**Folding-arm industrial quadcopter**

**Who needs it and why**
- Inspection, survey and delivery crews who drive to a site and carry heavy payloads from there. Today's heavy lifters fill the whole van.

**Goals**
- One person unfolds it and changes the battery without tools.
- The pilot can tell front from rear at a distance.
- Heading stays true beside steel structures, where a compass can't be trusted.
- Video goes out over the mobile network and is recorded aboard.

**Targets**
- Payload: 25 kg.
- Mass ready to fly, without payload: 13 kg.
- Flight time: 1 hour on a battery.
- Full thrust: at least 1.5 times the weight with full payload.
- Folded, standing on its gear, antennas fitted: within 850 × 500 × 600 mm high.
- Open, rotors turning: within a 2 m square.

**Must fit**
- Payloads hang from four M5 screws on a 24 × 30 mm pattern, with at least 270 mm from mounting face to ground.
- Payload connector: M12, A-coded, 8 pins, with 12 V, CAN and Ethernet.
- Battery system: 51.8 V nominal, as our chargers.

**Environment**
- Outdoor work, rain included. Rides in a vehicle between sites.

**Volume and cost**
- 100 a year.
- A premium working tool: cost matters less than payload and reliability, but tooling must pay back at this volume.

**Shop and suppliers**
- A small aircraft maker with machining, sheet cutting, printing, electronics and assembly, and outside suppliers for moulding, casting, forming, tubes, finishes and drives.

## Design

## What 25 kg asks of four rotors

I expect about 14.8 kg ready to fly: battery 4.1, arms 4.2, rotors 1.9, frame and the rest 4.6. With payload that is 39.8 kg, or 390 N, so each rotor hovers at 97 N. I set the propeller at 30 × 11 inches. It should give 162 N at 4,400 rpm, and 4 × 162 / 390 = 1.66.

Loaded hover draws about 112 A, so 112 × 51.8 = 5.8 kW. One hour of that needs 5.8 kWh, which is 22 kg of cells at 260 Wh/kg. That can't go into a 13 kg aircraft. I keep a 14-cell, 18 Ah pack (932 Wh) for now; the short loaded flights stay open until you answer my question at the end.

At full thrust the hinge sees 162 N × 0.495 m = 80 N m. This load case sizes the arms.

## Getting the arms into a van

The rotors stand 1.37 m apart diagonally, with at least 167 mm between propeller tips.

| Choice | Taken | Alternative | Why it loses |
|---|---|---|---|
| Folding | Sideways, at two levels | Downward | Pivot to pod end is 548 mm; the front pivots are 439 mm above ground |
| | | Sideways, at one level | An arm must pass outside the other hinge, so two pivots move out by at least 42 mm |
| Drives | Below the arms | Above | Propellers would take the antennas' place |
| Arm lock | Over-centre lever | Threaded collar | 4.2 kN on a 50 mm thread takes about 0.2 × 4,200 × 0.05 = 42 N m, too much by hand |
| Side plates | 2 mm 7075 | Carbon plate | Lighter, but press nuts can't clinch in it |

The front arms fold back at 439 mm and the rear arms forward at 337 mm. The front blades' roots are centred 69 mm below their arm's axis and the rear tube's radius is 20 mm, so the 102 mm step leaves 13 mm for the blades' thickness and twist. The rear arms fold first and open last.

## A joint that opens daily and must not rattle

Each arm turns on an 8 mm pin until flat faces meet. A lever and rod then press socket against bracket. The rod's two threads differ by 0.3 mm of pitch, so a hex key sets the preload finely: 2 kN at the rod. With the pivot's reaction, about 4.2 kN clamps the faces. At their 22 mm radius they resist about 92 N m before the joint tips, against 80 N m. The lever rests on the tube 3.7° past centre, and its back is the spring.

The arms are 40 × 37 mm carbon tubes. At the socket's mouth, 162 N × 0.435 m over a 1,683 mm³ section modulus gives 42 MPa. What the clamped, drilled tube bears has to come from its maker and a load test. Each end is clamped, and a blind rivet in each keeps the motor's axis upright.

## The drive

| | Needed | Available |
|---|---|---|
| Torque, loaded hover | 3.5 N m | |
| Torque, top speed | 3.5 × (4,400/3,400)² = 5.9 N m | 75 A × 0.0955 = 7 N m |
| Battery current, hover | 112 A | 8C × 18 Ah = 144 A |
| Battery current, peak | 4 × 75 = 300 A | 17C × 18 Ah = 306 A |

The outrunner drives the propeller directly. Thrust pushes its two 6901 bearings against a lip in the carrier; circlips hold the rotor at rest. The potted speed controller sits above, under a gasketed, grooved lid that cools it. The blades pivot on 6 mm shoulder screws held on both sides.

## The box between the arms

Two side plates 109 mm apart enclose the 100 mm wide battery. Walls and decks, except the removable front belly, lock into them with bonded tabs. The front arms load the frame hardest: 162 N × 0.395 m, less about 8 N m for the arm's own mass at 1.66 g, is 56 N m a side. A main rib with legs passes it to each side plate through five M4 screws spread over 86.5 mm, with about 550 N on the worst one.

A leg bridge under the middle joins the splayed legs and carries the payload screws. The battery lifts out through the top. Corner guides take its side loads and two turn catches hold it down, so the hatch carries only itself.

## What is made how, at 100 a year

| Pieces | Material | Process | What it asks of the shape |
|---|---|---|---|
| Brackets, sockets, levers, hubs, main rib | 7075 | Milled | Round inside corners, few set-ups |
| Ribs, leg bridge, pods, lids, tees, slider | 6061 | Milled | The same |
| Side, yoke and hub plates | 7075 | Laser-cut | Flat profiles |
| Decks, walls, avionics tray | Phenolic laminate | Routed | Reliefs at tab roots |
| Carriers, bells, spacers | 6061 | Turned | Bearing seats in one chucking |
| Motor shafts | Stainless | Turned, ground | Plain seats |
| Latch rods, trunnions | 42CrMo4 | Turned | Plain diameters |
| Covers, canopy frame, guides, catches | PA12 | Sintered | About 2 mm walls, no draft |
| Lamp lenses | Clear resin | Printed | Thin shells |
| Skid caps | EPDM | Moulded | One parting line |
| Gaskets, bungs, pads | Silicone, EPDM, foam | Laser-cut | Flat |

At this volume I give only the skid cap a mould: there are 400 a year and the tool has two parts. I buy the tubes, blades, motor cores, bearings, battery, connectors, controllers, antennas and radio modules.

## Leads that fold with the arm

Two 10 AWG leads and a throttle lead run to each pod through bracket and tube. They lie one above another beside the pivot, so they bend together. A rubber bung in the bracket keeps their pull off the distribution board. Coaxial leads from the two heading antennas, one on each front pod, take the same way. Open, these antennas stand 941 mm apart.

The 5 V and 12 V leads have different connector families. The video link and recorder sit under the side fairings.

## Building and servicing it

The bay's ribs, bridge, decks and walls go into one side plate; the other closes the box. The front yoke drops in from above and the rear one rises from below. Each arm is built and wired on the bench, then pinned, latched and connected. The front belly closes last, and removing it gives access to every board terminal. The latch trunnions need MoS2 grease at assembly and at each service; dry, they bind and bend the rod.

## Where it meets the brief, and where it doesn't

| Target | Verdict |
|---|---|
| 25 kg payload | **Missed** for now: rotors and arms are sized for it, but the hinges have only 15% in hand, not 50%; landing loads on legs and bridge are still to be worked out |
| 13 kg ready to fly | **Missed:** about 14.8 kg |
| 1 hour | **Missed:** about 40 minutes empty, 9 loaded |
| Thrust 1.5 times weight | To be tested: 1.66 expected, 1.54 if a rotor gives only 150 N |
| Folded size | Met: 753 × 440 × 545 mm, within 850 × 500 × 600 |
| 2 m square | Met: 1.76 × 1.70 m |
| Payload screws, 270 mm to ground | Met: 24 × 30 mm, 300 mm |
| Payload connector, 51.8 V | Met: M12, A-coded, 2 pins for 12 V + 2 for CAN + 4 for Ethernet = 8; 14 cells × 3.7 V = 51.8 V |
| No tools, one person | To be tested; levers and catches work by hand |
| Front told from rear | To be tested at a distance; yellow lamps in front, green behind |
| Heading near steel | To be tested |
| Video sent and recorded | To be tested; both modules are aboard, but the camera comes with the payload |
| Rain | To be tested |
| Vehicle transport | To be tested |
| Cost | Not costed; quotes must show whether the skid cap's mould pays back |

Even empty, an hour needs a battery of about 10 kg, and full thrust with payload then falls to about 1.45 times the weight, below your 1.5; 13 kg needs 1.8 kg taken out. Which matters more to you, or will 14.8 kg with these flight times do?

Weak spots, all still open:
- Only bush friction holds a folded arm, so I pack two hook-and-loop straps with each aircraft for the van: one goes round the front arms and the tail, one round the rear arms under the nose.
- The lever has no second catch. If it springs open in flight the arm can fold, so each lever must get one that locks by itself and opens by hand. Its hook, its spring and its room beside the folded arm have to be worked out.
- The hinge has only 15% in hand before its faces tip. Aircraft practice asks 50%: 1.5 × 80 / 0.022 = 5.5 kN at the faces, so the rod's preload must rise to about 2.6 kN, and lever, rod, trunnions and hand force have to be worked out for it.
- The pods' lids are gasketed, but the grommets leave gaps round the leads, and motors, louvres and latch window are open. A spray test with the rotors turning must show where water gets in and what needs closing. The fuselage won't survive immersion.
- An open hatch bears only about 25 N at its far end, so its horns and their stop walls have to be strengthened.

The model that follows has none of these changes yet, nor the straps, and I won't release it for flight without them and your answer on mass and flight time.

design.py (build123d, millimetres) builds the pieces and their assembly, and ends with product, the parts list, where each made piece names the folder of its shop programs. Its other words: bodies: what moves as one, the first standing still; joins: how the copies of a body hold; joints: a tree, each at 0 in the pose drawn; stops: copies that meet at the end of a range; loops: pins that close a linkage; springs: their two ends; cables: drawn only; order: each copy with the way it comes from, and how far; show: about six seconds of the product at work; yearly: how many are made in a year; spec: the ratings, loads, sizes and flows of such a product; drives: what moves each axis; tools: tool points with their payload; balances: it walks, flies, swims or balances; tolerances: datums, sizes and fits that matter, by piece. Part 1 of 4:

FILE: design.py
"""Folding-arm industrial quadcopter, folded for transport. The nose points to +x."""

import math
from functools import cache

from build123d import *


# Threads: pitch, tap drill and clearance hole
PITCH = {2.5: 0.45, 3: 0.5, 4: 0.7, 5: 0.8}
CORE = {2.5: 2.05, 3: 2.5, 4: 3.3, 5: 4.2}
CLEAR = {2.5: 2.9, 3: 3.4, 4: 4.5, 5: 5.5}
SMA, SMA_PITCH = 6.35, 0.706  # SMA coaxial connector, 1/4-36 UNS
COUNTERBORE = 6  # for an M3 cap screw
TAP_DEPTH = {"bracket": 9, "frame": 9.5, "pod": 7.5, "lid": 4.8, "motor": 9.5, "shaft": 10}
PRESS_NUT_HOLE = 4.2
INSERT_HOLE = {3: 4, 5: 6}
RIVET_HOLE, CENTRE_HOLE = 4.1, 2.4
LEAD_IN, TUBE_LEAD_IN = 0.3, 0.8  # chamfers at the mouths of pin holes and tube seats
EDGE_BREAK = 0.3  # on cut edges that a hand meets

# Arms
TUBE_D, TUBE_BORE = 40, 37
TUBE_PLAY = 0.06
OPEN_ANGLE = 50  # from the long axis
PIVOT_Y = 102
FRONT_X, FRONT_Z, FRONT_REACH, FRONT_FOLD = 156, 439, 503, 131.5
REAR_X, REAR_Z, REAR_REACH, REAR_FOLD = -175, 337, 490, 134

# Hinge: x runs from the pivot along the open arm, y toward the latch
AXIS_Y = 26
SLEEVE_R = 22
JOINT_FACE = 8
BLOCK_BACK, BLOCK_FRONT, BLOCK_W, BLOCK_H = -65, -19, 48, 45
BLOCK_BORE = 38
BLOCK_SCREWS = [(x, AXIS_Y + y) for x in (-60, -28) for y in (-19, 19)]
BLOCK_WINDOW = (-44, 26, 40, 6.5)  # middle, length, width, corner; the two flanks beside it bear 30 MPa at full thrust
PIVOT_D, PIVOT_EAR_R, FORK_H, FORK_GAP, FORK_BACK, FORK_SIDE = 8, 7.5, 32, 20.2, -10, 14
PIN_UNDER, PIN_PRESS, BUSH_PLAY, BUSH_PRESS = 0.01, 0.02, 0.04, 0.04  # g6 pins: tight in the bracket, free in the fitted bushes
BUNG_D, BUNG_T = BLOCK_BORE + 0.8, 6
STUB_BLEND, SOCKET_BLEND, WEB_R = 3.5, 8.5, 6.5
LUG_H, BUSH_D, BUSH_L = 18, 10, 7.5
SOCKET_END, SOCKET_FLOOR, SOCKET_WAY, SOCKET_FLAT = 68, 12, 34, 22.5
PINCH_SCREWS, PINCH_START, PINCH_EDGE, PINCH_SEAT = [(54, 0), (63.5, 0)], 49.5, -4, 6
SLIT, SLIT_SAW, SLIT_END = 1, 40, (47, -12.5)
SOCKET_RIVET = 30  # in the flank that faces the fuselage
LATCH_Y, LEVER_X, ROD_X, ROD_Y, ROD_EAR_R = 55, 2, 17, 55.3, 5.5
LEVER_L = 74
LEVER_PIN_D, LEVER_EYE, LEVER_EAR_R, LEVER_LUG_H = 6, 7, 5.5, 10
LEVER_H, LEVER_GAP, LEVER_IN, LEVER_OUT, LEVER_BLEND = 20, 11.2, 7.3, 12.5, 10  # the back clears the socket's ear as it bows under the preload, and the side plate as the arm folds
PIN_HEAD, PIN_TAIL, PIN_END_PLAY = 1.5, 1.5, 0.2  # the head's height, and the pin's length below its groove
PIVOT_GRIP, LEVER_GRIP = (FORK_H / 2, FORK_H / 2 + PIN_END_PLAY), (LEVER_H / 2 + PIN_END_PLAY,) * 2  # from the hinge's middle up to the head and down to the clip
E_CLIPS = {PIVOT_D: (7, 14, 0.9, 5.84), LEVER_PIN_D: (5, 11, 0.7, 4.11)}  # DIN 6799: groove, outside, thickness and mouth
TAB_START, TAB_END, TAB_T, TAB_H = 86, 98, 2, 12
TRUNNION_D, TRUNNION_EAR_R, RUNNING_PLAY = 8, 6.5, 0.05  # both trunnions run in MoS2 grease, put in at assembly and at each service: dry, they bind and bend the rod
ROD_SLOT, ROD_SLOT_Y = 5.4, 49
ROD_D, ROD_FINE, ROD_HEAD, ROD_TAIL, ROD_OVER, ROD_THREAD = 4, 0.5, 5, 5.4, 4.4, 11
ROD_KEY, ROD_KEY_DEPTH, ROD_KEY_ROOM = 2.5, 3, 4.5  # hexagon socket
# The rod pushes the socket onto the bracket. The joint faces meet 3.7 degrees before the three pins line up, and the lever comes to rest on the tube 3.7 degrees past that line.
# At assembly the rod is then turned out by 0.8, so that the lever's back springs and gives 2 kN of preload, which holds the lever on the tube with 2.4 N m. Drawn unstrained
LEVER_STOP = -math.degrees(math.asin((LATCH_Y - TRUNNION_EAR_R - AXIS_Y - math.sqrt(TUBE_D**2 - LEVER_GAP**2) / 2) / LEVER_L))
ROD_SHUT = Vector(LEVER_X - ROD_X, LATCH_Y - ROD_Y) + Vector(LEVER_L, 0).rotate(Axis.Z, LEVER_STOP)
ROD_L, ROD_END = ROD_SHUT.length, LEVER_L - (ROD_X - LEVER_X) + ROD_OVER

# Pod: the origin lies on the motor's axis at the tube's height, x points to the hinge
POD_R, POD_TOP, POD_BOTTOM, POD_FLOOR, POD_ROOM_R = 45, 5, -19, -15, 42.5
NECK_START, NECK_END, NECK_R, NECK_HALF, NECK_BLEND, NECK_LOW, NECK_FILLET = 52, 99, 22.5, 23.5, 55, -11, 6.5
NECK_FLOOR, NECK_TOP, NECK_RIB = 55, 24, 17
NECK_RIVET, NECK_RECESS = (67, 9), (83, 13)  # place and width
MOTOR_SEAT_R, AIR_WAY = 23.5, 1.5  # the motor's air leaves round its seat
CLAMP_SCREWS = [(x, y) for x in (83, 93) for y in (-24.3, 24.3)]
CLAMP_START, CLAMP_HALF, CLAMP_SEAT, CLAMP_SLIT_Z, CLAMP_SLIT_END = 78, 28, NECK_LOW, -2, 74
LEAD_WAY_D, LEAD_WAY_Z = 16, -6
ROOM_CHORD, LAMP_ROOM, LAMP_ROOM_W, ROOM_CORNER = 28, (33.5, 48), 28, 4.5
PHASE_HOLE = (-29.8, 0, 12)
LID_R, LID_H, LID_CHORD, LID_SCREW_R, LID_EAR, LID_NOTCH = 44.5, 9, 30.5, 40.5, 3, 5.6
LID_SCREW_ANGLES = (52, 105, 180, 255, 308)
LID_PAD_R, LID_PAD_BORE, LID_BOSS_R, LID_ROOM_DEPTH = 22.5, 22, 4.5, 6
GASKET_T, GASKET_SQUEEZE = 0.5, 0.1
RING_OUTER, RING_PITCH, RING_W, RING_DEPTH, SPOKE_ANGLES = 38.8, 2.8, 1.5, 1.2, range(15, 360, 30)
RINGS_PLAIN, RINGS_ANTENNA = 10, 7
TRIPOD_R, ANTENNA_ANGLES, ESC_ANGLES = 18.5, (25, 145, 265), (85, 205, 325)
COAX_R, COAX_ANGLE, COAX_HOLE = 32.5, -50, 5
LAMP_X, LAMP_SIZE, LAMP_CORNER, LAMP_SCREW_Y, LAMP_HOLE, BOARD_T = 40.5, (14, 43), 2, 17.8, 2.7, 1.6
LENS_BACK, LENS_FRONT, LENS_WIDE, LENS_NARROW, LENS_H, LENS_WALL = 31, 51.6, 30, 24.4, 16, 1.4
ANTENNA_D, ANTENNA_BASE_H, ANTENNA_H, ANTENNA_FOOT = 26, 35, 42, 4
MAST_D, MAST_H, MAST_X, MAST_Z = 19, 113, -282, 432
JACK_FLATS, JACK_THREAD, JACK_WASHER, JACK_NUT = 8, 8.5, (10.2, 6.4, 0.4), (7.9, 1.8)
ANTENNA_RECESS, ANTENNA_SOCKET = (12, 2.6), 7  # the antenna's skirt covers the jack's nut

# Motor, 81 x 20 stator
MOTOR_SCREW_R, REGISTER_D, REGISTER_DEPTH = 18, 28, 2
SPIGOT_D, SPIGOT_H = REGISTER_D - 0.04, 1.5
BEARING_BORE, BEARING_OD, BEARING_W, BEARING_RACE = 12, 24, 6, 15.8  # 6901
JOURNAL_D, BEARING_SEAT = BEARING_BORE + 0.005, BEARING_OD - 0.01  # the middles of k5 and M7
UPPER_BEARING_Z, LOWER_BEARING_Z = -25.5, -44.5
CARRIER_D, CARRIER_FLANGE, CARRIER_END, CARRIER_LIP = 46, 49, -47.5, 21
CARRIER_VENT, VENT_SPREAD, VENT_OUTLET = 7, 15, 3.5  # two air ways between each pair of screws
STATOR_D, STATOR_TOP, STATOR_H, SLOTS, POLES, AIR_GAP = 81, -24, 20, 36, 40, 0.4
BELL_D, BELL_BORE, BELL_TOP, BELL_FLOOR, BELL_END, BOSS_D, BOSS_END = 89, 87, -20, -48.5, -51.5, 34, -55
MAGNET_TOP, MAGNET_END, BELL_STEP = -23, -45, 85
MAGNET_T, MAGNET_GAP = 1.1, 1  # N42SH; the rest of the ring's wall is the steel that closes their flux
BELL_VENTS, VENT_R, VENT_D = 8, 30, 18
SHAFT_TOP, SHAFT_END, COLLAR_D, SHAFT_PRESS, SHAFT_HOLLOW = -17.6, -57, 14.5, 0.03, (8, 23)
CLIP_GROOVE, CLIP_SLOT, BORE_GROOVE, BORE_SLOT = 11.5, 1.1, 25.2, 1.3  # DIN 471 12 x 1 and DIN 472 24 x 1.2
BOND = 0.06

# Drive. The 100 KV motor gives 0.0955 N m an ampere; motor and speed controller bear 80 A, and the controller holds the current to 75 A, which is 7 N m.
# Of the 14 cells' 51.8 V, 44 V are left at full throttle after the drop in battery, leads and windings. That is 4,400 rpm, and the controller keeps to it on a fresh battery too.
VOLTS, ARM_AMPS = 51.8, 75
HOVER_RPM, TOP_RPM, HOVER_TORQUE, PEAK_TORQUE = 3400, 4400, 3.5, 7

# Propeller, 30 x 11 inches: 97 N in loaded hover and 162 N at top speed, so the four lift 1.66 times the loaded weight
HUB_SCREW_R, HUB_R, BOLT_R, ROOT_R = 12, 17, 32, 11
WING_T, HUB_H, HUB_PLATE_T, WASHER_T, ROOT_T = 7.7, 20, 4, 0.5, 11
BLADE_Z = BOSS_END - HUB_H + WASHER_T + ROOT_T / 2
HUB_END = BOSS_END - HUB_H - HUB_PLATE_T
BOLT_D, BOLT_L, BOLT_HOLE = 6, 25, 6.03  # the shoulder lies in reamed holes of both hub and hub plate: 258 MPa of bending at top speed, and none in its neck
WAVE_D, WAVE_BORE, WAVE_T, WAVE_H = 12, 6.4, 0.5, 1.55  # DIN 137 B, 2.6 high when free
WAVE_Z = BLADE_Z + ROOT_T / 2 + WASHER_T
HUB_PILOT, HUB_HOLLOW, HUB_HOLE_R, HUB_HOLE_D, CAMBER = 3, (13, 15), 11.5, 7, 0.07
BLADE_ROWS = [  # distance from the bolt, chord, pitch angle, thickness, lift
    (4, 17, 0, 9, 0), (12, 19, 3, 8.6, 0), (22, 26, 13, 8, 0), (40, 39, 22, 7, 0.5), (65, 50, 22, 6.2, 1), (95, 51, 19, 5.4, 1.6),
    (150, 45, 14, 4.4, 2.6), (215, 37, 10.5, 3.4, 3.8), (280, 29, 8, 2.5, 5), (325, 22, 7, 1.9, 5.8), (345, 17, 6.6, 1.5, 6)]
BLADE_LAG, BLADE_LEAD = 114, 123  # a blade swings this far from straight before its root meets the hub
FRONT_PROP, REAR_PROP = (0, 4.5, -2.5), (-12, -1.5, -8)  # hub, outer blade and inner blade, as folded

# Frame
SHEET, SIDE_T = 2.5, 2
INNER = 54.5
OUTER = INNER + SIDE_T
RIB_T, RIB_SCREW_Y, RIB_SCREW_Z, RIB_WINDOW = 8, 36, (-17, 0, 17), (84, 34, 5.5)
MAIN_RIB_T, MAIN_RIB_LEG, MAIN_RIB_FOOT, MAIN_RIB_CORNER = 12, 10, -76, 2.2
MAIN_RIB_SCREW_Y, MAIN_RIB_SCREW_Z = 25, (18.5, 0, -18.5, -43, -68)
YOKE_RIBS = (-52, 61)  # from the pivot, toward the end of the fuselage
YOKE_NOTCH = (-39.5, 27.5)
FRONT_YOKE_WINDOWS, YOKE_WINDOWS = [(-28, 34, 56), (29, 46, 56)], [(-24, 42, 40), (30.5, 43, 56)]  # middle, length, width
BELLY_Z = REAR_Z - BLOCK_H / 2 - SHEET
FLOOR_Z = REAR_Z + BLOCK_H / 2
YOKE_TOP = FRONT_Z + BLOCK_H / 2 + SHEET
NOSE_FLOOR_Z, CHIN_Z, PLATE_TOP = 398, 393, 476
BAY_RIBS, BOX_FRONT, FLOOR_BACK = (23, 141), 145, -118.7
PLATE_NOSE, PLATE_TAIL = 277, -247
TAB_W, TAB_PLAY, TAB_LEAD, RELIEF_D = 14, 0.15, 0.8, 2.8
BATTERY, BATTERY_X, BAY_GAP = (236, 100, 107), -40, 3
WALL_H, WALL_TABS = 83, (13, 35)
WALLS = [(BATTERY_X - BATTERY[0] / 2 - BAY_GAP - SHEET, 366), (BATTERY_X + BATTERY[0] / 2 + BAY_GAP, 366), (BOX_FRONT + 0.3, BELLY_Z), (-242.8, BELLY_Z)]  # rear face and lower edge
FLOOR_TABS, REAR_BELLY_TABS, NOSE_FLOOR_TABS = (-100, -48, 60), (-100, -40), (200, 258)
BELLY_RAISE = 4  # the side plates reach this far below the belly
NOSE_FLOOR_X = (149, 276)
FLOOR_WINDOW = (125, 20, 70)
FAIRING_LEAD, MODULE_X, MODULE_Z, MODULE_WINDOW = (91, 412, 12), 25, 428, (66, 30, 6)
SIDE_WINDOW = [(-60, 396, 6), (-24, 396, 6), (-24, 456, 6), (-40, 456, 6), (-60, 434, 6)]  # behind the fairing

# Landing gear
SKID_D, SKID_BORE, SKID_L, SKID_Y, SKID_Z = 40, 38, 536, 198, 22
CAP_D, CAP_BORE, CAP_L, CAP_END, CAP_FLUTES = 44, SKID_D - 1, 49, 4, 16  # the cap stretches over the skid
LEG_D, LEG_BORE, SPLAY, LEG_FOOT, LEG_MOUTH, LEG_GRIP = 30, 27, 28, 23, 283, 50
LEG_SEAT, LEG_BOLT, LEG_BOLT_HOLE = LEG_D + 0.1, 22, 5.1  # the bolt lies this far above the mouth
TEE_RING_D, TEE_RING_L, TEE_BORE, TEE_D, TEE_H = 43.6, 36, SKID_D + 0.15, 34, 58
TEE_LUG, TEE_LUG_W, TEE_LUG_LOW, TEE_BLEND = -23.5, 11, 38, 4.5
TEE_SCREWS, TEE_SLIT_END, TEE_RIVET = [(-19.5, 43), (-19.5, 53)], (-31, 44), 42
BRIDGE_T, BRIDGE_WALL, BRIDGE_CHEEK, BRIDGE_TIE, BRIDGE_NOTCH = 36, 2.5, 13.5, (300, 309), 331
BRIDGE_SIDE_SCREWS = [(x, z) for x in (-12.5, 12.5) for z in (340, 354)]
BRIDGE_TOP_SCREWS = [(0, -RIB_SCREW_Y), (0, RIB_SCREW_Y)]
PAYLOAD_SCREWS = [(x, y) for x in (-12, 12) for y in (-15, 15)]

# Covers
TOP, SKIN = 490, 2
CROWN_Y, CREASE, SHOULDER_Y, SHOULDER_Z = 48, (52, 484), 59, 480
SKIRT_IN = OUTER + 0.3
BULGE_Y, BULGE_Z = 62, 477
HATCH_BACK, HATCH_FRONT, SEAM, HATCH_SKIRT = -179, 110, 1, 472
HATCH_PIN, HATCH_PIN_D, HATCH_PIN_L, KNUCKLE_Y, HATCH_SWING = (104.5, 484.5), 3, 24, (17, 30), 99
HORN_W, HORN_FRONT, HORN_BACK, HORN_RIB = 14, 11.8, 8, (4, 110)  # the hatch's knuckles: width, reach before and behind the pin, and their ribs' width and length
STOP_X, STOP_T, STOP_TOP = 100, 4, 475.5  # open, the hatch leans on the nose cover's edge and its horns on this wall of the canopy frame
GUTTER, GUTTER_Z, GUTTER_WALL = (108, 124), (466.6, 472), 1.4  # under the hatch's front seam
HATCH_BULGE = [(-161, 456), (-65, 456), (-44, 479), (-177, 479)]
HATCH_GROOVES = [(469.5, -88), (465.5, -84), (461.5, -80)]
HATCH_BUTTON = (-73, 466.5, 12)
PANEL = (-113, 95, 40, 10, 0.7)  # ends, half width, corner, depth
WINDOW = (-168, -134, 17)
SLIDER = (-165, -149, 16)
SLIDER_Z, SLIDER_TOP, SLIDER_TRAVEL, SLIDER_HOLE = 479, TOP - 0.5, 7, (-157, -11, 5, 4.5)
TONGUE_TIP, TONGUE_W, TONGUE_TOP, SLIDER_LEDGE = -183.5, 20, TOP - SKIN - 0.3, 20
SLIDER_RAMP, RAMP_ANGLE = 4.5, 30  # from the upright
SPRING_D, SPRING_WIRE, SPRING_COILS, SPRING_FREE = 5, 0.6, 16, 31
SPRING_Z, SPRING_SEAT, TRAY_FRONT = 484.3, 6, -131
TRAY_SCREWS, TRAY_SEAT, TRAY_BOTTOM = [(-152, -28), (-152, 28)], 482, SLIDER_Z - 0.1 - SKIN
TAIL_KNEE, TAIL_END, TAIL_DROP, TAIL_STEP, TAIL_BOTTOM = -194, -279, 38, -240, 392
NOSE_KNEE, NOSE_TIP, NOSE_CHIN, NOSE_TAPER, NOSE_DROP = 288, 332, 299, 21, 2
CHEEK = [(256, CHIN_Z), (NOSE_KNEE, CHIN_Z), (NOSE_KNEE, 476), (240, 476), (247, 460), (250, 413)]
LOUVRES, LOUVRE_H, LOUVRE_DEPTH = (409, 420, 431, 442, 453, 464), 7, 4.5
BAFFLE_X, BAFFLE_T, NOSE_DRAINS = PLATE_NOSE + 0.5, 1.4, [(284, -35), (284, 35)]  # keeps rain and ram air off the flight controller
SKIRT_PAD, SKIRT_PAD_Y = [(114, 479), (127, 463), (180, 463), (195, 479)], 60.4
ARCH, ARCH_BEVEL = [(178, 464.5), (191, 472.5), (235, 472.5), (246, 460)], 5
GILL = [(254, 435), (268, 454), (284, 462), (279, 466), (265, 459), (256, 446)]
NOSE_SCREWS, CHEEK_SCREWS = [(131, 471), (175, 471)], [(258, 463), (260, 425)]
TAIL_SCREWS = [(-183, 461), (-221, 443), (-242, 402)]
FAIRING_SCREWS = [(94, 459.5), (94, 398), (-70, 404)]
WELL_D, WELL_BOSS = 7.6, 10.6
WELL_NOTCH, WELL_NOTCH_Y = 7, 77.5  # width and centre of the notch that opens a front well through the bevel, where its lip would run out to nothing
FAIRING_Y, FAIRING_BOTTOM = 85, 388
SCREW_SEAT, FAIRING_SEAT = OUTER + 2.5, OUTER + 4  # under the heads of the cover screws

# Electrics
POWER_D, PHASE_D, SIGNAL_D, PAIR_D, COAX_D = 5.5, 4.4, 3, 2.5, 1.2  # the first two: 10 and 12 AWG in silicone
LANE, COAX_LANE = 4.8, 5  # from the middle of an arm's harness
PAD, FLOOR_PAD_T, PAD_X = (70, 60), 4, (-80, 0)
BATTERY_Z = FLOOR_Z + SHEET + FLOOR_PAD_T
HANDLE, HANDLE_WELL = (18, 9), (70, 80, 28)
GUIDE_LEG, GUIDE_Z, GUIDE_PLAY, GUIDE_FLARE, GUIDE_RAMP = 20, (2, 103), 0.25, 3.25, 16  # from the battery's lower corner
CATCH_PIN, CATCH_R, CATCH_L, CATCH_W, CATCH_SWING, CATCH_PEG, CATCH_BOLT_L = (10.5, -9), 7, 21, 12, 90, (5.3, 30, 2.7), 10  # the peg's inner radius, angle and height
CATCH_H = CATCH_BOLT_L - WAVE_H - WASHER_T
PLUG_X, PLUG, PLUG_SCREW_Y, PLUG_PIN, PLUG_PLAY = 56, (22, 34), 24, 6, 1
CONTACT, CONTACT_Y, PLUG_ENGAGED, PLUG_POCKET = (12, 2, 10), 9.5, 13, 14.5  # length, thickness and engagement of the battery's two blades
PDB, PDB_CORNER, PDB_T, PDB_X = (82, 96), 4, 2.4, 70
PDB_SCREWS, PDB_HOLE, PDB_POST = [(x, y) for x in (-36, 36) for y in (-41, 41)], 3.2, 10
BATTERY_PADS, BATTERY_HOLE = [(PLUG_X - PDB_X - 2, y) for y in (CONTACT_Y, -CONTACT_Y)], PLUG_PIN + 0.2  # plus before minus
TERMINAL_X, TERMINAL_Y, TERMINAL_H, ARM_SOCKET = 33, (14, 28), 8, (20, 22)  # plus before minus
PDB_SOCKETS = {"battery": (-5, 0), "radio": (2, 0), "payload": (11, 1.25), "receiver": (21, 0), "controller": (30, 0), "throttle": (0, 39), "regulator": (-17, -39), "recorder": (12, -39), "video": (23, -39)}
LAMP_SOCKET_Y = 10
PAYLOAD_SOCKET_X, PAYLOAD_SOCKET_D, PAYLOAD_SOCKET_TAIL = -45, 16, 19  # M12, A-coded, IEC 61076-2-101
BELLY_DRAINS, DRAIN_D = [(32, 0), (132, 0)], 4
AVIONICS_X, AVIONICS_TRAY, DAMPERS, DAMPER_H = 249, (50, 96), [(x, y) for x in (-18, 18) for y in (-42, 42)], 10

UP = (Align.CENTER, Align.CENTER, Align.MIN)
DOWN = (Align.CENTER, Align.CENTER, Align.MAX)
X, Y, Z = Vector(1, 0, 0), Vector(0, 1, 0), Vector(0, 0, 1)


def sin(degrees):
    return math.sin(math.radians(degrees))


def cos(degrees):
    return math.cos(math.radians(degrees))


def polar(radius, angles):
    return [(radius * cos(a), radius * sin(a)) for a in angles]


def facing(point, way):
    """A place at point whose z points along way."""
    return Plane(origin=point, z_dir=way).location


def outline(corners, on=Plane.XY):
    """A closed outline: (x, y) is a sharp corner, (x, y, r) a rounded one and ((x, y), r) an eye round a pin. With eyes it runs anticlockwise."""
    eyes = [(Vector(*c[0]), c[1]) if isinstance(c[0], tuple) else (Vector(*c[:2]), 0) for c in corners]
    sides = []
    for (a, ra), (b, rb) in zip(eyes, eyes[1:] + eyes[:1]):
        heading = math.atan2((b - a).Y, (b - a).X) + math.asin((ra - rb) / (b - a).length)
        way = Vector(math.cos(heading), math.sin(heading))
        sides.append([a + way.cross(Z) * ra, b + way.cross(Z) * rb, way])
    for corner, before, after in zip(corners, sides[-1:] + sides, sides):
        if len(corner) == 3:
            back = corner[2] * math.tan(math.radians(before[2].get_angle(after[2])) / 2)
            before[1], after[0] = before[1] - before[2] * back, after[0] + after[2] * back
    with BuildSketch(on) as sketch:
        with BuildLine():
            for (start, end, way), after in zip(sides, sides[1:] + sides[:1]):
                Line(start, end)
                if (after[0] - end).length > 1e-6:
                    TangentArc(end, after[0], tangent=way)
        make_face()
    return sketch.sketch


def both_sides(half):
    """A half outline on +y, completed by its mirror image."""
    return half + [(c[0], -c[1], *c[2:]) for c in half[::-1]]


def winged(radius, wings, blend, on):
    """A round sleeve with side wings (side, reach, low, high), blended into it."""
    with BuildSketch(on) as sketch:
        Circle(radius)
        for side, reach, low, high in wings:
            with Locations((side * reach / 2, (low + high) / 2)):
                Rectangle(reach, high - low)
        fillet([v for v in sketch.vertices() if abs(math.hypot(v.X, v.Y) - radius) < 1e-4 and abs(v.Y) > 1e-4], blend)
    return sketch.sketch


@cache
def tapped(d, depth):
    """A blind tapped hole that runs down from the origin, with the drill's run-out."""
    with BuildPart() as hole:
        Cylinder(d / 2, depth, align=DOWN)
        Cylinder(CORE[d] / 2, depth + 2 * PITCH[d], align=DOWN)
    return hole.part


def rod(d, start, end):
    """A round bar between two points."""
    return Solid.make_cylinder(d / 2, (Vector(end) - Vector(start)).length, Plane(origin=start, z_dir=Vector(end) - Vector(start)))


def turned(profile):
    """A half section (diameter, z), ready to revolve about z."""
    return outline([(d / 2, z) for d, z in profile], Plane.XZ)


def seat(d, mouth, end, lead=LEAD_IN, through=False):
    """A bore with a lead-in chamfer at its mouth, or at both ends."""
    way = Vector(end) - Vector(mouth)
    far = [(d, way.length - lead), (d + 2 * lead, way.length)] if through else [(d, way.length)]
    with BuildPart() as bore:
        revolve(turned([(0, 0), (d + 2 * lead, 0), (d, lead), *far, (0, way.length)]), Axis.Z)
    return bore.part.moved(facing(mouth, way))


def pin_hole(d, place, height):
    """A reamed hole through a lug of that height."""
    return seat(d, (*place, height / 2), (*place, -height / 2), through=True)


# ---------------------------------------------------------------- hinge

BLOCK_LOW, BLOCK_HIGH = AXIS_Y - BLOCK_W / 2, AXIS_Y + BLOCK_W / 2
PIVOT_HOLE, LEVER_HOLE = (d - PIN_UNDER - PIN_PRESS for d in (PIVOT_D, LEVER_PIN_D))


def make_hinge_bracket():
    middle, length, width, corner = BLOCK_WINDOW
    stub = Plane.YZ.offset(BLOCK_FRONT).shift_origin((BLOCK_FRONT, AXIS_Y, 0))
    with BuildPart() as bracket:
        extrude(winged(SLEEVE_R, [(-1, 40, -FORK_H / 2, FORK_H / 2), (1, 40, -LEVER_LUG_H / 2, LEVER_LUG_H / 2)], STUB_BLEND, stub), JOINT_FACE - BLOCK_FRONT, dir=X)
        with Locations((BLOCK_BACK, AXIS_Y)):
            Box(BLOCK_FRONT - BLOCK_BACK, 2 * BLOCK_W, BLOCK_H, align=(Align.MIN, Align.CENTER, Align.CENTER))
        plan = [(BLOCK_BACK, BLOCK_LOW, 1), (BLOCK_FRONT, BLOCK_LOW, WEB_R), ((0, 0), PIVOT_EAR_R), (JOINT_FACE, JOINT_FACE), (JOINT_FACE, AXIS_Y + SLEEVE_R),
                ((LEVER_X, LATCH_Y), LEVER_EAR_R), (-10, BLOCK_HIGH, WEB_R), (BLOCK_BACK, BLOCK_HIGH, 1)]
        extrude(outline(plan), BLOCK_H, both=True, mode=Mode.INTERSECT)
        add(rod(BLOCK_BORE, (BLOCK_BACK, AXIS_Y, 0), (JOINT_FACE, AXIS_Y, 0)), mode=Mode.SUBTRACT)
        with Locations((FORK_BACK, FORK_SIDE)):
            Box(20, 30, FORK_GAP, align=(Align.MIN, Align.MAX, Align.CENTER), mode=Mode.SUBTRACT)
        with BuildSketch():
            with Locations((middle, AXIS_Y)):
                RectangleRounded(length, width, corner)
        extrude(amount=BLOCK_H, both=True, mode=Mode.SUBTRACT)
        add([pin_hole(PIVOT_HOLE, (0, 0), FORK_H), pin_hole(LEVER_HOLE, (LEVER_X, LATCH_Y), LEVER_LUG_H)], mode=Mode.SUBTRACT)
        with Locations(*[facing((x, y, s * BLOCK_H / 2), Z * s) for x, y in BLOCK_SCREWS for s in (1, -1)]):
            add(tapped(4, TAP_DEPTH["bracket"]), mode=Mode.SUBTRACT)
    return bracket.part


def make_tube_socket():
    low, high = AXIS_Y - SOCKET_FLAT, AXIS_Y + SOCKET_FLAT
    face = Plane.YZ.offset(JOINT_FACE).shift_origin((JOINT_FACE, AXIS_Y, 0))
    with BuildPart() as socket:
        extrude(winged(SLEEVE_R, [(s, 40, -LUG_H / 2, LUG_H / 2) for s in (1, -1)], SOCKET_BLEND, face), SOCKET_END - JOINT_FACE, dir=X)
        Box(2 * JOINT_FACE, 30, LUG_H)
        plan = [((0, 0), PIVOT_EAR_R), (24, low, WEB_R), (PINCH_START - 3, low, WEB_R), (PINCH_START + 1, PINCH_EDGE, 3), (SOCKET_END, PINCH_EDGE, 2), (SOCKET_END, high), (34, high, WEB_R),
                ((ROD_X, ROD_Y), ROD_EAR_R), (JOINT_FACE, high), (JOINT_FACE, PIVOT_EAR_R, 4.5)]
        extrude(outline(plan), SLEEVE_R + 1, both=True, mode=Mode.INTERSECT)
        add(rod(SOCKET_WAY, (-JOINT_FACE, AXIS_Y, 0), (SOCKET_END, AXIS_Y, 0)), mode=Mode.SUBTRACT)
        add(seat(TUBE_D + TUBE_PLAY, (SOCKET_END, AXIS_Y, 0), (SOCKET_FLOOR, AXIS_Y, 0), TUBE_LEAD_IN), mode=Mode.SUBTRACT)
        with Locations((0, ROD_SLOT_Y)):
            Box(2 * SOCKET_END, 20, ROD_SLOT, align=(Align.CENTER, Align.MIN, Align.CENTER), mode=Mode.SUBTRACT)
        with BuildSketch():
            SlotCenterPoint((SOCKET_END + 10, SLIT_END[1]), SLIT_END, SLIT_SAW)
        extrude(amount=SLIT / 2, both=True, mode=Mode.SUBTRACT)
        add([pin_hole(BUSH_D, (0, 0), LUG_H), seat(TRUNNION_D, (ROD_X, ROD_Y, LUG_H / 2), (ROD_X, ROD_Y, -LUG_H))], mode=Mode.SUBTRACT)
        add(rod(RIVET_HOLE, (SOCKET_RIVET, low, 0), (SOCKET_RIVET, AXIS_Y, 0)), mode=Mode.SUBTRACT)
        with Locations(*PINCH_SCREWS):
            Hole(3 / 2)
            Cylinder(CLEAR[3] / 2, SLEEVE_R, align=UP, mode=Mode.SUBTRACT)
            with Locations((0, 0, PINCH_SEAT)):
                Cylinder(COUNTERBORE / 2, SLEEVE_R, align=UP, mode=Mode.SUBTRACT)
    return socket.part


def make_latch_lever():
    tab = LEVER_OUT - 1.5
    with BuildPart() as lever:
        plan = [((0, 0), LEVER_EAR_R), (7, LEVER_IN, LEVER_BLEND), (LEVER_L - 11, LEVER_IN, LEVER_BLEND), ((LEVER_L, 0), TRUNNION_EAR_R), (LEVER_L + 9, tab - TAB_T, 4.5), (TAB_END, tab - TAB_T), (TAB_END, tab),
                (TAB_START, tab, 8), (TAB_START - 4, LEVER_OUT, 8), (3, LEVER_OUT, 7)]
        extrude(outline(plan), LEVER_H / 2, both=True)
        with Locations((0, LEVER_IN)):
            Box(2 * TAB_END, 20, LEVER_GAP, align=(Align.CENTER, Align.MAX, Align.CENTER), mode=Mode.SUBTRACT)
        with Locations(*[(TAB_START + 10, 0, s * (TAB_H / 2 + 5)) for s in (1, -1)]):
            Box(20, 40, 10, mode=Mode.SUBTRACT)
        add([pin_hole(LEVER_EYE, (0, 0), LEVER_H), pin_hole(TRUNNION_D, (LEVER_L, 0), LEVER_H)], mode=Mode.SUBTRACT)
    return lever.part


def pin_profile(d, length, chamfer=0.4):
    """A pin about its middle, with a centre hole in each end."""
    end = [(0, length / 2 - CENTRE_HOLE / 2), (CENTRE_HOLE, length / 2), (d - 2 * chamfer, length / 2), (d, length / 2 - chamfer)]
    return end + [(across, -z) for across, z in end[::-1]]


def trunnion(length, thread):
    with BuildPart() as pin:
        revolve(turned(pin_profile(TRUNNION_D - RUNNING_PLAY, length)), Axis.Z)
        add(rod(thread, X * -TRUNNION_D, X * TRUNNION_D), mode=Mode.SUBTRACT)
    return pin.part


def make_socket_trunnion():
    return trunnion(LUG_H, ROD_HEAD)


def make_lever_trunnion():
    return trunnion(LEVER_H, ROD_D)


ROD_PROFILE = [(0, ROD_END), (ROD_D - 1, ROD_END), (ROD_D, ROD_END - 0.5), (ROD_D, ROD_THREAD - ROD_TAIL), (ROD_HEAD, ROD_THREAD - ROD_TAIL - 0.5),
               (ROD_HEAD, 0.5 - ROD_TAIL), (ROD_HEAD - 1, -ROD_TAIL), (0, -ROD_TAIL)]


def make_latch_rod():
    """M5 x 0.8 at the socket and M4 x 0.5 at the lever: each turn of the key parts the trunnions by 0.3, from one turn out to four turns in."""
    with BuildPart() as link:
        revolve(turned(ROD_PROFILE), Axis.Z)
        with BuildSketch(Plane.XY.offset(-ROD_TAIL)):
            RegularPolygon(ROD_KEY / 2, 6, major_radius=False)
        extrude(amount=ROD_KEY_DEPTH, mode=Mode.SUBTRACT)
        add(rod(ROD_KEY, Z * -ROD_TAIL, Z * (ROD_KEY_ROOM - ROD_TAIL)), mode=Mode.SUBTRACT)
    return link.part


def flanged_bush(bore, d, length, flange):
    """The origin lies under the flange, which is as thick as the wall."""
    wall = (d - bore) / 2
    end, bore = wall - length, bore - PIN_UNDER + BUSH_PLAY
    with BuildPart() as bush:
        revolve(turned([(bore, wall), (flange, wall), (flange, 0), (d + BUSH_PRESS, 0), (d + BUSH_PRESS, end + 0.6), (d - 0.4, end), (bore, end)]), Axis.Z)
    return bush.part


def make_pivot_bush():
    return flanged_bush(PIVOT_D, BUSH_D, BUSH_L, 15)


def make_lever_bush():
    return flanged_bush(LEVER_PIN_D, LEVER_EYE, 4.5, 10)


def make_harness_clamp():
    """A rubber bung. Pressed into the bracket's bore, it closes on the arm's leads and keeps their pull off the board."""
    with BuildPart() as bung:
        with BuildSketch():
            Circle(BUNG_D / 2)
            SlotCenterToCenter(2 * LANE, POWER_D + 0.1, mode=Mode.SUBTRACT)
            with Locations((0, COAX_LANE + (COAX_D - POWER_D) / 2)):
                Circle(POWER_D / 2, mode=Mode.SUBTRACT)
        extrude(amount=BUNG_T)
    return bung.part


def grommet(d, bore, length):
    with BuildPart() as sleeve:
        revolve(turned([(bore, 0.8), (d + 1.6, 0.8), (d + 1.6, 0), (d + 0.3, 0), (d + 0.3, -length), (bore, -length)]), Axis.Z)
    return sleeve.part


def make_lead_grommet():
    return grommet(LEAD_WAY_D, LEAD_WAY_D - 3, NECK_FLOOR - LAMP_ROOM[1])


def make_wall_grommet():
    return grommet(LEAD_WAY_D, LEAD_WAY_D - 3, LAMP_ROOM[0] - ROOM_CHORD)


def make_phase_grommet():
    return grommet(PHASE_HOLE[2], PHASE_HOLE[2] - 2.4, POD_FLOOR - POD_BOTTOM)


def make_coax_grommet():
    return grommet(COAX_HOLE, COAX_D + 0.4, LID_H - LID_ROOM_DEPTH)


def carbon_tube(d, bore, length, holes=()):
    """Cross holes are given by diameter, height and direction."""
    with BuildPart() as tube:
        Cylinder(d / 2, length, align=UP)
        Hole(bore / 2)
        for hole, z, way in holes:
            add(rod(hole, Z * z - way * d, Z * z + way * d), mode=Mode.SUBTRACT)
    return tube.part


def arm_tube(reach):
    """Both ends are drilled in one jig, so that the two rivets set the motor's axis upright."""
    return carbon_tube(TUBE_D, TUBE_BORE, reach - NECK_FLOOR - SOCKET_FLOOR, [(RIVET_HOLE, SOCKET_RIVET - SOCKET_FLOOR, Y), (RIVET_HOLE, reach - NECK_RIVET[0] - SOCKET_FLOOR, X)])


def make_front_arm_tube():
    return arm_tube(FRONT_REACH)


def make_rear_arm_tube():
    return arm_tube(REAR_REACH)


# ---------------------------------------------------------------- pod

LID_SCREWS = polar(LID_SCREW_R, LID_SCREW_ANGLES)
MOTOR_SCREWS = polar(MOTOR_SCREW_R, range(45, 360, 90))
HUB_SCREWS = polar(HUB_SCREW_R, range(45, 360, 90))
VENT_ANGLES = [quarter + side * VENT_SPREAD for quarter in range(0, 360, 90) for side in (-1, 1)]
CARRIER_VENTS = polar(MOTOR_SCREW_R, VENT_ANGLES)
BELL_VENT_PLACES = polar(VENT_R, range(0, 360, 360 // BELL_VENTS))
LAMP_SCREWS = [(LAMP_X, -LAMP_SCREW_Y), (LAMP_X, LAMP_SCREW_Y)]
LID_Z = POD_TOP + GASKET_T - GASKET_SQUEEZE
LID_TOP = LID_Z + LID_H


def pod_room(z):
    """The speed controller's room, with a boss for each lid screw."""
    with BuildSketch(Plane.XY.offset(z)) as room:
        Circle(POD_ROOM_R)
        with Locations((ROOM_CHORD, 0)):
            Rectangle(POD_R, 2 * POD_R, align=(Align.MIN, Align.CENTER), mode=Mode.SUBTRACT)
        with Locations(*LID_SCREWS):
            Circle(3.6, mode=Mode.SUBTRACT)
        offset(amount=-ROOM_CORNER)
        offset(amount=ROOM_CORNER)
    return room.sketch


def make_pod_housing():
    with BuildPart() as housing:
        extrude(winged(NECK_R, [(s, 35, NECK_LOW, POD_TOP) for s in (1, -1)], NECK_FILLET, Plane.YZ.offset(NECK_START)), NECK_END - NECK_START, dir=X)
        extrude(outline([((0, 0), NECK_R), (NECK_RIB / 2, NECK_TOP, 3), (-NECK_RIB / 2, NECK_TOP, 3)], Plane.YZ.offset(NECK_START)), NECK_END - NECK_START, dir=X)
        with Locations((NECK_START, 0, POD_BOTTOM + AIR_WAY)):
            Box(NECK_START + POD_R + 1, 2 * POD_R + 2, POD_TOP - POD_BOTTOM - AIR_WAY, align=(Align.MAX, Align.CENTER, Align.MIN))
        with Locations((0, 0, POD_BOTTOM)):
            Cylinder(MOTOR_SEAT_R, AIR_WAY, align=UP)
        with BuildSketch() as plan:
            Circle(POD_R)
            Rectangle(NECK_END, 2 * NECK_HALF, align=(Align.MIN, Align.CENTER))
            fillet([v for v in plan.vertices() if 0 < v.X < POD_R], NECK_BLEND)
            add(outline(both_sides([(NECK_END, CLAMP_HALF, 3), (CLAMP_START, CLAMP_HALF, 3), (CLAMP_START - 4, NECK_HALF, WEB_R), (CLAMP_START - 9, NECK_HALF)])))
        extrude(amount=NECK_TOP + 1, both=True, mode=Mode.INTERSECT)
        extrude(pod_room(POD_FLOOR), POD_TOP - POD_FLOOR, dir=Z, mode=Mode.SUBTRACT)
        with BuildSketch(Plane.XY.offset(POD_FLOOR)):
            with Locations((sum(LAMP_ROOM) / 2, 0)):
                RectangleRounded(LAMP_ROOM[1] - LAMP_ROOM[0], LAMP_ROOM_W, ROOM_CORNER)
        extrude(amount=POD_TOP - POD_FLOOR, mode=Mode.SUBTRACT)
        add(seat(TUBE_D + TUBE_PLAY, X * NECK_END, X * NECK_FLOOR, TUBE_LEAD_IN), mode=Mode.SUBTRACT)
        add(rod(LEAD_WAY_D, (ROOM_CHORD - 1, 0, LEAD_WAY_Z), (NECK_END, 0, LEAD_WAY_Z)), mode=Mode.SUBTRACT)
        with Locations((CLAMP_SLIT_END, 0, CLAMP_SLIT_Z)):
            Box(30, 3 * CLAMP_HALF, SLIT, align=(Align.MIN, Align.CENTER, Align.CENTER), mode=Mode.SUBTRACT)
        with BuildSketch(Plane.XY.offset(NECK_R)):
            with Locations((NECK_RIVET[0], 0)):
                Circle(NECK_RIVET[1] / 2)
            with Locations((NECK_RECESS[0], 0)):
                RectangleRounded(30, NECK_RECESS[1], 4.5, align=(Align.MIN, Align.CENTER))
        extrude(amount=NECK_TOP - NECK_R, mode=Mode.SUBTRACT)
        add(rod(RIVET_HOLE, (NECK_RIVET[0], 0, 0), (NECK_RIVET[0], 0, NECK_R)), mode=Mode.SUBTRACT)
        with Locations(*CLAMP_SCREWS):
            Hole(3 / 2)
        for x, y in CLAMP_SCREWS:
            add(rod(CLEAR[3], (x, y, CLAMP_SLIT_Z), (x, y, -NECK_R)), mode=Mode.SUBTRACT)
            add(rod(COUNTERBORE, (x, y, CLAMP_SEAT), (x, y, -NECK_R)), mode=Mode.SUBTRACT)
        add(seat(REGISTER_D, Z * POD_BOTTOM, Z * (POD_BOTTOM + REGISTER_DEPTH)), mode=Mode.SUBTRACT)
        with Locations(*MOTOR_SCREWS):
            Hole(CLEAR[4] / 2)
        with Locations(PHASE_HOLE[:2]):
            Hole(PHASE_HOLE[2] / 2)
        with Locations(*[(x, y, POD_TOP) for x, y in LID_SCREWS + LAMP_SCREWS]):
            add(tapped(2.5, TAP_DEPTH["pod"]), mode=Mode.SUBTRACT)
    return housing.part


def make_lid_gasket():
    with BuildPart() as gasket:
        with BuildSketch():
            Circle(LID_R)
            with Locations((LID_CHORD, 0)):
                Rectangle(LID_R, 2 * LID_R, align=(Align.MIN, Align.CENTER), mode=Mode.SUBTRACT)
            add(pod_room(0), mode=Mode.SUBTRACT)
        extrude(amount=GASKET_T)
        with Locations(*LID_SCREWS):
            Hole(CLEAR[2.5] / 2)
    return gasket.part


def ring_radii(rings):
    return [RING_OUTER - k * RING_PITCH for k in range(rings)]


def pod_lid(rings, antenna):
    """The ribbed lid cools the speed controller, which is screwed under its pad."""
    with BuildPart() as lid:
        Cylinder(LID_R, LID_H, align=UP)
        with Locations((LID_CHORD, 0)):
            Box(LID_R, 2 * LID_R, 2 * LID_H, align=(Align.MIN, Align.CENTER, Align.CENTER), mode=Mode.SUBTRACT)
        with BuildSketch():
            Circle(POD_ROOM_R)
            Circle(LID_PAD_R, mode=Mode.SUBTRACT)
            with Locations(*LID_SCREWS):
                Circle(LID_BOSS_R, mode=Mode.SUBTRACT)
            with Locations((LID_CHORD - 3, 0)):
                Rectangle(LID_R, 2 * LID_R, align=(Align.MIN, Align.CENTER), mode=Mode.SUBTRACT)
            offset(amount=-ROOM_CORNER)
            offset(amount=ROOM_CORNER)
            Circle(LID_PAD_BORE / 2)
        extrude(amount=LID_ROOM_DEPTH, mode=Mode.SUBTRACT)
        with BuildSketch(Plane.XY.offset(LID_H)):
            for radius in ring_radii(rings):
                Circle(radius + RING_W / 2)
                Circle(radius - RING_W / 2, mode=Mode.SUBTRACT)
            for angle in SPOKE_ANGLES:
                inner, outer = polar(ring_radii(rings)[-1] + 0.1, [angle])[0], polar(RING_OUTER - 0.1, [angle])[0]
                add(outline([(p[0] - s * sin(angle) * RING_W / 2, p[1] + s * cos(angle) * RING_W / 2) for p, s in ((inner, -1), (outer, -1), (outer, 1), (inner, 1))]))
        extrude(amount=-RING_DEPTH, mode=Mode.SUBTRACT)
        with BuildSketch(Plane.XY.offset(LID_EAR)):
            for angle in LID_SCREW_ANGLES:
                SlotCenterPoint(polar(LID_SCREW_R + 5, [angle])[0], polar(LID_SCREW_R, [angle])[0], LID_NOTCH)
        extrude(amount=LID_H, mode=Mode.SUBTRACT)
        with Locations(*LID_SCREWS):
            Hole(CLEAR[2.5] / 2)
        with Locations(*[facing(p, -Z) for p in polar(TRIPOD_R, ESC_ANGLES)]):
            add(tapped(2.5, TAP_DEPTH["lid"]), mode=Mode.SUBTRACT)
        if antenna:
            with Locations(*[(x, y, LID_H) for x, y in polar(TRIPOD_R, ANTENNA_ANGLES)]):
                add(tapped(2.5, TAP_DEPTH["lid"]), mode=Mode.SUBTRACT)
            with Locations(*polar(COAX_R, [COAX_ANGLE])):
                Hole(COAX_HOLE / 2)
    return lid.part


def make_front_pod_lid():
    return pod_lid(RINGS_ANTENNA, True)


def make_rear_pod_lid():
    return pod_lid(RINGS_PLAIN, False)


def make_lamp_lens():
    def level(z, back, front, side, inset):
        return outline(both_sides([(LENS_FRONT - front - inset, LENS_NARROW - side - inset, 3.5 - inset), (LENS_BACK + back + inset, LENS_WIDE - side - inset, 3.5 - inset)]), Plane.XY.offset(z))

    with BuildPart() as lens:
        for wall, mode in ((0, Mode.ADD), (LENS_WALL, Mode.SUBTRACT)):
            loft([level(0, 0, 0, 0, wall), level(9 - wall / 3, 0.5, 0, 1, wall), level(LENS_H - wall, 4, 1.5, 7, wall / 2)], ruled=True, mode=mode)
    return lens.part


def make_lamp_board():
    with BuildPart() as board:
        with BuildSketch():
            RectangleRounded(*LAMP_SIZE, LAMP_CORNER)
        extrude(amount=BOARD_T)
        with Locations((0, -LAMP_SCREW_Y), (0, LAMP_SCREW_Y)):
            Hole(LAMP_HOLE / 2)
    return board.part


def jack_cheeks():
    """Two ribs under a roof that keep an antenna's jack from turning"""
    with BuildPart() as cheeks:
        with GridLocations(0, JACK_FLATS + 0.4 + SKIN, 1, 2):
            Box(10, SKIN, 2.4, align=DOWN)
    return cheeks.part


def make_antenna_base():
    with BuildPart() as base:
        extrude(outline([(p, 5) for p in polar(TRIPOD_R, ANTENNA_ANGLES)]), ANTENNA_FOOT, dir=Z)
        Cylinder(ANTENNA_D / 2 + 3, ANTENNA_FOOT, align=UP)
        Cylinder(ANTENNA_D / 2, ANTENNA_BASE_H, align=UP)
        Cylinder(ANTENNA_D / 2 - SKIN, ANTENNA_BASE_H - SKIN, align=UP, mode=Mode.SUBTRACT)
        Hole(SMA / 2 + 0.2)
        add(Pos(0, 0, ANTENNA_BASE_H - SKIN) * Rot(0, 0, COAX_ANGLE) * jack_cheeks())
        with Locations(*polar(TRIPOD_R, ANTENNA_ANGLES)):
            Hole(CLEAR[2.5] / 2)
        with Locations(Rot(0, 0, COAX_ANGLE)):
            Box(ANTENNA_D, 3, 2.6, align=(Align.MIN, Align.CENTER, Align.MIN), mode=Mode.SUBTRACT)  # way out for the coaxial lead
    return base.part


def antenna_socket():
    with BuildPart() as socket:
        Cylinder(ANTENNA_RECESS[0] / 2, ANTENNA_RECESS[1], align=UP)
        Cylinder(SMA / 2, ANTENNA_SOCKET, align=UP)
    return socket.part


def make_heading_antenna():
    with BuildPart() as antenna:
        Cylinder(ANTENNA_D / 2 + 0.3, ANTENNA_H, align=UP)
        fillet(antenna.edges().filter_by(GeomType.CIRCLE), 1.2)
        add(antenna_socket(), mode=Mode.SUBTRACT)
    return antenna.part

def make_radio_antenna():
    with BuildPart() as antenna:
        Cylinder(MAST_D / 2, MAST_H, align=UP)
        fillet(antenna.edges().sort_by(Axis.Z)[-1], MAST_D / 2 - 1)
        add(antenna_socket(), mode=Mode.SUBTRACT)
    return antenna.part


def make_antenna_jack():
    with BuildPart() as jack:
        with BuildSketch():
            RegularPolygon(JACK_FLATS / 2, 6, major_radius=False)
        extrude(amount=-2.5)
        Cylinder(SMA / 2, JACK_THREAD, align=UP)
        Box(5, 5, 5.5, align=DOWN)
        add(rod(2.6, (0, 0, -4), (7, 0, -4)))
    return jack.part


def make_speed_controller():
    """Six power transistors lie round the heat spreader; the capacitors and the block of plug sockets hang below the board."""
    with BuildPart() as esc:
        Cylinder(LID_PAD_R, 2.4, align=DOWN)
        with BuildSketch(Plane.XY.offset(-2.4)):
            Circle(33)
            Rectangle(52, 66, mode=Mode.INTERSECT)
        extrude(amount=-BOARD_T)
        with Locations(*[(x, y, -2.4) for x in (-9, 0, 9) for y in (-27, 27)]):
            Box(5, 6, 1.2, align=UP)
        with Locations((0, 0, -4)):
            Box(10, 10, 1.4, align=DOWN)
        for y in (-27, 27):
            add(rod(10, (-11, y, -8.8), (11, y, -8.8)))
        with Locations((22, 0, -4)):
            Box(6, 22, 10, align=DOWN)
        with Locations(*polar(TRIPOD_R, ESC_ANGLES)):
            Hole(CLEAR[2.5] / 2)
    return esc.part


# ---------------------------------------------------------------- motor and propeller

SPIGOT_TOP = POD_BOTTOM + SPIGOT_H
CARRIER_OUTSIDE = [(SPIGOT_D - 0.8, SPIGOT_TOP), (SPIGOT_D, SPIGOT_TOP - 0.4), (SPIGOT_D, POD_BOTTOM), (CARRIER_FLANGE - 0.4, POD_BOTTOM), (CARRIER_FLANGE, POD_BOTTOM - 0.2), (CARRIER_FLANGE, STATOR_TOP),
                   (CARRIER_D - BOND, STATOR_TOP), (CARRIER_D - BOND, CARRIER_END + 0.6), (CARRIER_D - BOND - 1.2, CARRIER_END)]
CLIP_Z = UPPER_BEARING_Z + BEARING_W
CARRIER_INSIDE = [(CARRIER_LIP, SPIGOT_TOP), (CARRIER_LIP, CLIP_Z), (BEARING_SEAT, CLIP_Z), (BEARING_SEAT, CARRIER_END + LEAD_IN), (BEARING_SEAT + 2 * LEAD_IN, CARRIER_END)]
BELL_OUTSIDE = [(BELL_D - 2 * EDGE_BREAK, BELL_TOP), (BELL_D, BELL_TOP - EDGE_BREAK), (BELL_D, BELL_END + 1.5), (BELL_D - 3, BELL_END), (BOSS_D, BELL_END), (BOSS_D, BOSS_END + 0.4), (BOSS_D - 0.8, BOSS_END)]
BELL_INSIDE = [(BELL_BORE + 0.6, BELL_TOP), (BELL_BORE, BELL_TOP - 0.3), (BELL_BORE, MAGNET_END), (BELL_STEP, MAGNET_END), (BELL_STEP, BELL_FLOOR), (BEARING_BORE + 0.8, BELL_FLOOR), (BEARING_BORE, BELL_FLOOR - 0.4), (BEARING_BORE, BOSS_END)]
SHAFT_UPPER = [(BEARING_BORE - 0.6, SHAFT_TOP), (JOURNAL_D, SHAFT_TOP - 0.3), (JOURNAL_D, LOWER_BEARING_Z), (COLLAR_D, LOWER_BEARING_Z)]
SHAFT_LOWER = [(BEARING_BORE - 1, SHAFT_END), (BEARING_BORE + SHAFT_PRESS, SHAFT_END + 0.8), (BEARING_BORE + SHAFT_PRESS, BELL_FLOOR), (COLLAR_D, BELL_FLOOR)]
BEARING_SPACER, SHAFT_SPACER, SPACER_L = (BEARING_OD - 0.1, CARRIER_LIP), (15, BEARING_BORE + 0.1), UPPER_BEARING_Z - LOWER_BEARING_Z - BEARING_W


def make_stator_carrier():
    """The propeller's lift pushes the bearings up against the lip. They go in from below, with retaining compound, and a circlip carries the rotor at rest."""
    with BuildPart() as carrier:
        revolve(turned(CARRIER_OUTSIDE + CARRIER_INSIDE[::-1]), Axis.Z)
        add(rod(BORE_GROOVE, Z * LOWER_BEARING_Z, Z * (LOWER_BEARING_Z - BORE_SLOT)), mode=Mode.SUBTRACT)
        with Locations(*[(x, y, POD_BOTTOM) for x, y in MOTOR_SCREWS]):
            add(tapped(4, TAP_DEPTH["motor"]), mode=Mode.SUBTRACT)
        with Locations(*CARRIER_VENTS):
            Hole(CARRIER_VENT / 2)
        with BuildSketch(Plane.XY.offset(POD_BOTTOM)):
            with Locations(*[Rot(0, 0, angle) * Pos(MOTOR_SCREW_R, 0) for angle in VENT_ANGLES]):
                Rectangle(10, CARRIER_VENT, align=(Align.MIN, Align.CENTER))
        extrude(amount=-VENT_OUTLET, mode=Mode.SUBTRACT)
    return carrier.part


def plain_ring(d, bore, height):
    with BuildPart() as part:
        Cylinder(d / 2, height, align=UP)
        Hole(bore / 2)
    return part.part


def make_bearing_spacer():
    return plain_ring(*BEARING_SPACER, SPACER_L)


def make_shaft_spacer():
    return plain_ring(*SHAFT_SPACER, SPACER_L)


def make_bearing_outer():
    with BuildPart() as ring:
        Cylinder(BEARING_OD / 2, BEARING_W, align=UP)
        chamfer(ring.edges().filter_by(GeomType.CIRCLE), 0.3)
        Hole(BEARING_RACE / 2 + 0.1)
    return ring.part


def make_bearing_inner():
    with BuildPart() as ring:
        Cylinder(BEARING_RACE / 2, BEARING_W, align=UP)
        Hole(BEARING_BORE / 2)
    return ring.part


def make_stator_core():
    with BuildPart() as core:
        with BuildSketch():
            Circle(STATOR_D / 2 - 12)
            with PolarLocations(STATOR_D / 2 - 7, SLOTS):
                Rectangle(12, 2.4)
            with PolarLocations(STATOR_D / 2 - 0.8, SLOTS):
                Rectangle(1.4, 5.4)
            Circle(CARRIER_D / 2, mode=Mode.SUBTRACT)
        extrude(amount=-STATOR_H)
    return core.part


def make_stator_winding():
    """Thirty-six coils, joined by their end turns."""
    with BuildPart() as winding:
        with PolarLocations(STATOR_D / 2 - 6.6, SLOTS):
            with Locations((0, 0, -STATOR_H / 2)):
                Box(9.6, 4.8, STATOR_H + 6)
                Box(9.6, 2.4, STATOR_H, mode=Mode.SUBTRACT)
        revolve(turned([(STATOR_D - 27, 0.5), (STATOR_D - 21, 0.5), (STATOR_D - 21, 3.4), (STATOR_D - 27, 3.4)]), Axis.Z)
    return winding.part


def make_magnet_ring():
    bore = STATOR_D / 2 + AIR_GAP
    with BuildPart() as ring:
        with BuildSketch():
            Circle((BELL_BORE - BOND) / 2)
            Circle(bore, mode=Mode.SUBTRACT)
            with PolarLocations(bore, POLES):
                Rectangle(2 * MAGNET_T, MAGNET_GAP, mode=Mode.SUBTRACT)
        extrude(amount=MAGNET_TOP - MAGNET_END)
    return ring.part


def make_motor_bell():
    with BuildPart() as bell:
        revolve(turned(BELL_OUTSIDE + BELL_INSIDE[::-1]), Axis.Z)
        add([seat(VENT_D, (x, y, BELL_END), (x, y, BELL_FLOOR), EDGE_BREAK) for x, y in BELL_VENT_PLACES], mode=Mode.SUBTRACT)
        with Locations(*HUB_SCREWS):
            Hole(4 / 2)
    return bell.part


def make_motor_shaft():
    with BuildPart() as shaft:
        revolve(turned([(0, SHAFT_TOP), *SHAFT_UPPER, *SHAFT_LOWER[::-1], (0, SHAFT_END)]), Axis.Z)
        revolve(turned([(CLIP_GROOVE, CLIP_Z), (COLLAR_D, CLIP_Z), (COLLAR_D, CLIP_Z + CLIP_SLOT), (CLIP_GROOVE, CLIP_Z + CLIP_SLOT)]), Axis.Z, mode=Mode.SUBTRACT)  # for a DIN 471 circlip
        with Locations((0, 0, SHAFT_TOP)):
            Hole(SHAFT_HOLLOW[0] / 2, SHAFT_HOLLOW[1])
        with Locations(facing(Z * SHAFT_END, -Z)):
            add(tapped(5, TAP_DEPTH["shaft"]), mode=Mode.SUBTRACT)  # the centre screw draws the bell against the collar
    return shaft.part


def make_circlip():
    inner = CLIP_GROOVE / 2
    with BuildPart() as ring:
        with BuildSketch():
            with Locations((0, 0.36)):
                Circle(inner + 1.44)
            with Locations((0, -0.6 * inner)):
                Rectangle(10.1, inner, align=(Align.CENTER, Align.MAX))
            Circle(inner + 3.3, mode=Mode.INTERSECT)
            Circle(inner, mode=Mode.SUBTRACT)
            Rectangle(3.3, 2 * inner, align=(Align.CENTER, Align.MAX), mode=Mode.SUBTRACT)
            with Locations((-3.35, -6.55), (3.35, -6.55)):
                Circle(0.85, mode=Mode.SUBTRACT)
        extrude(amount=1)
    return ring.part


def make_bore_circlip():
    outer = BORE_GROOVE / 2
    with BuildPart() as ring:
        with BuildSketch():
            Circle(outer)
            with Locations((0, -0.5)):
                Circle(outer - 2.1, mode=Mode.SUBTRACT)
            with Locations((0, -outer)):
                Rectangle(13, 10)
            Circle(outer, mode=Mode.INTERSECT)
            Circle(outer - 4.4, mode=Mode.SUBTRACT)
            Rectangle(5.2, 2 * outer, align=(Align.CENTER, Align.MAX), mode=Mode.SUBTRACT)
            with Locations((-4.5, -9.3), (4.5, -9.3)):
                Circle(1, mode=Mode.SUBTRACT)
        extrude(amount=1.2)
    return ring.part


BLADE_BOLTS = [(0, -BOLT_R), (0, BOLT_R)]
HUB_PLAN = [((0, -BOLT_R), ROOT_R), ((0, 0), HUB_R), ((0, BOLT_R), ROOT_R), ((0, 0), HUB_R)]
HUB_HOLES = polar(HUB_HOLE_R, range(0, 360, 90))
HUB_BORE, WAVE_SEAT, WAVE_DEPTH = BEARING_BORE + 0.1, WAVE_D + 0.5, WAVE_Z + WAVE_H - BOSS_END + WING_T


def make_propeller_hub():
    with BuildPart() as hub:
        extrude(outline(HUB_PLAN), WING_T, dir=-Z)
        Cylinder(HUB_R - 0.5, HUB_H, align=DOWN)
        add(seat(HUB_BORE, (0, 0, 0), Z * -HUB_PILOT), mode=Mode.SUBTRACT)
        Hole(CLEAR[5] / 2)
        with Locations(*HUB_SCREWS):
            Hole(CLEAR[4] / 2)
        with Locations(*HUB_HOLES):
            Hole(HUB_HOLE_D / 2)
        add(rod(HUB_HOLLOW[0], Z * -HUB_H, Z * (HUB_HOLLOW[1] - HUB_H)), mode=Mode.SUBTRACT)
        for x, y in BLADE_BOLTS:
            add(seat(BOLT_HOLE, (x, y, 0), (x, y, -WING_T)), mode=Mode.SUBTRACT)
            add(rod(WAVE_SEAT, (x, y, -WING_T), (x, y, WAVE_DEPTH - WING_T)), mode=Mode.SUBTRACT)
    return hub.part


def hub_plate_blank():
    with BuildPart() as plate:
        extrude(outline(HUB_PLAN), HUB_PLATE_T, dir=Z)
        Hole(CLEAR[5] / 2)
        with Locations(*HUB_SCREWS):
            Hole(CLEAR[4] / 2)
    return plate.part
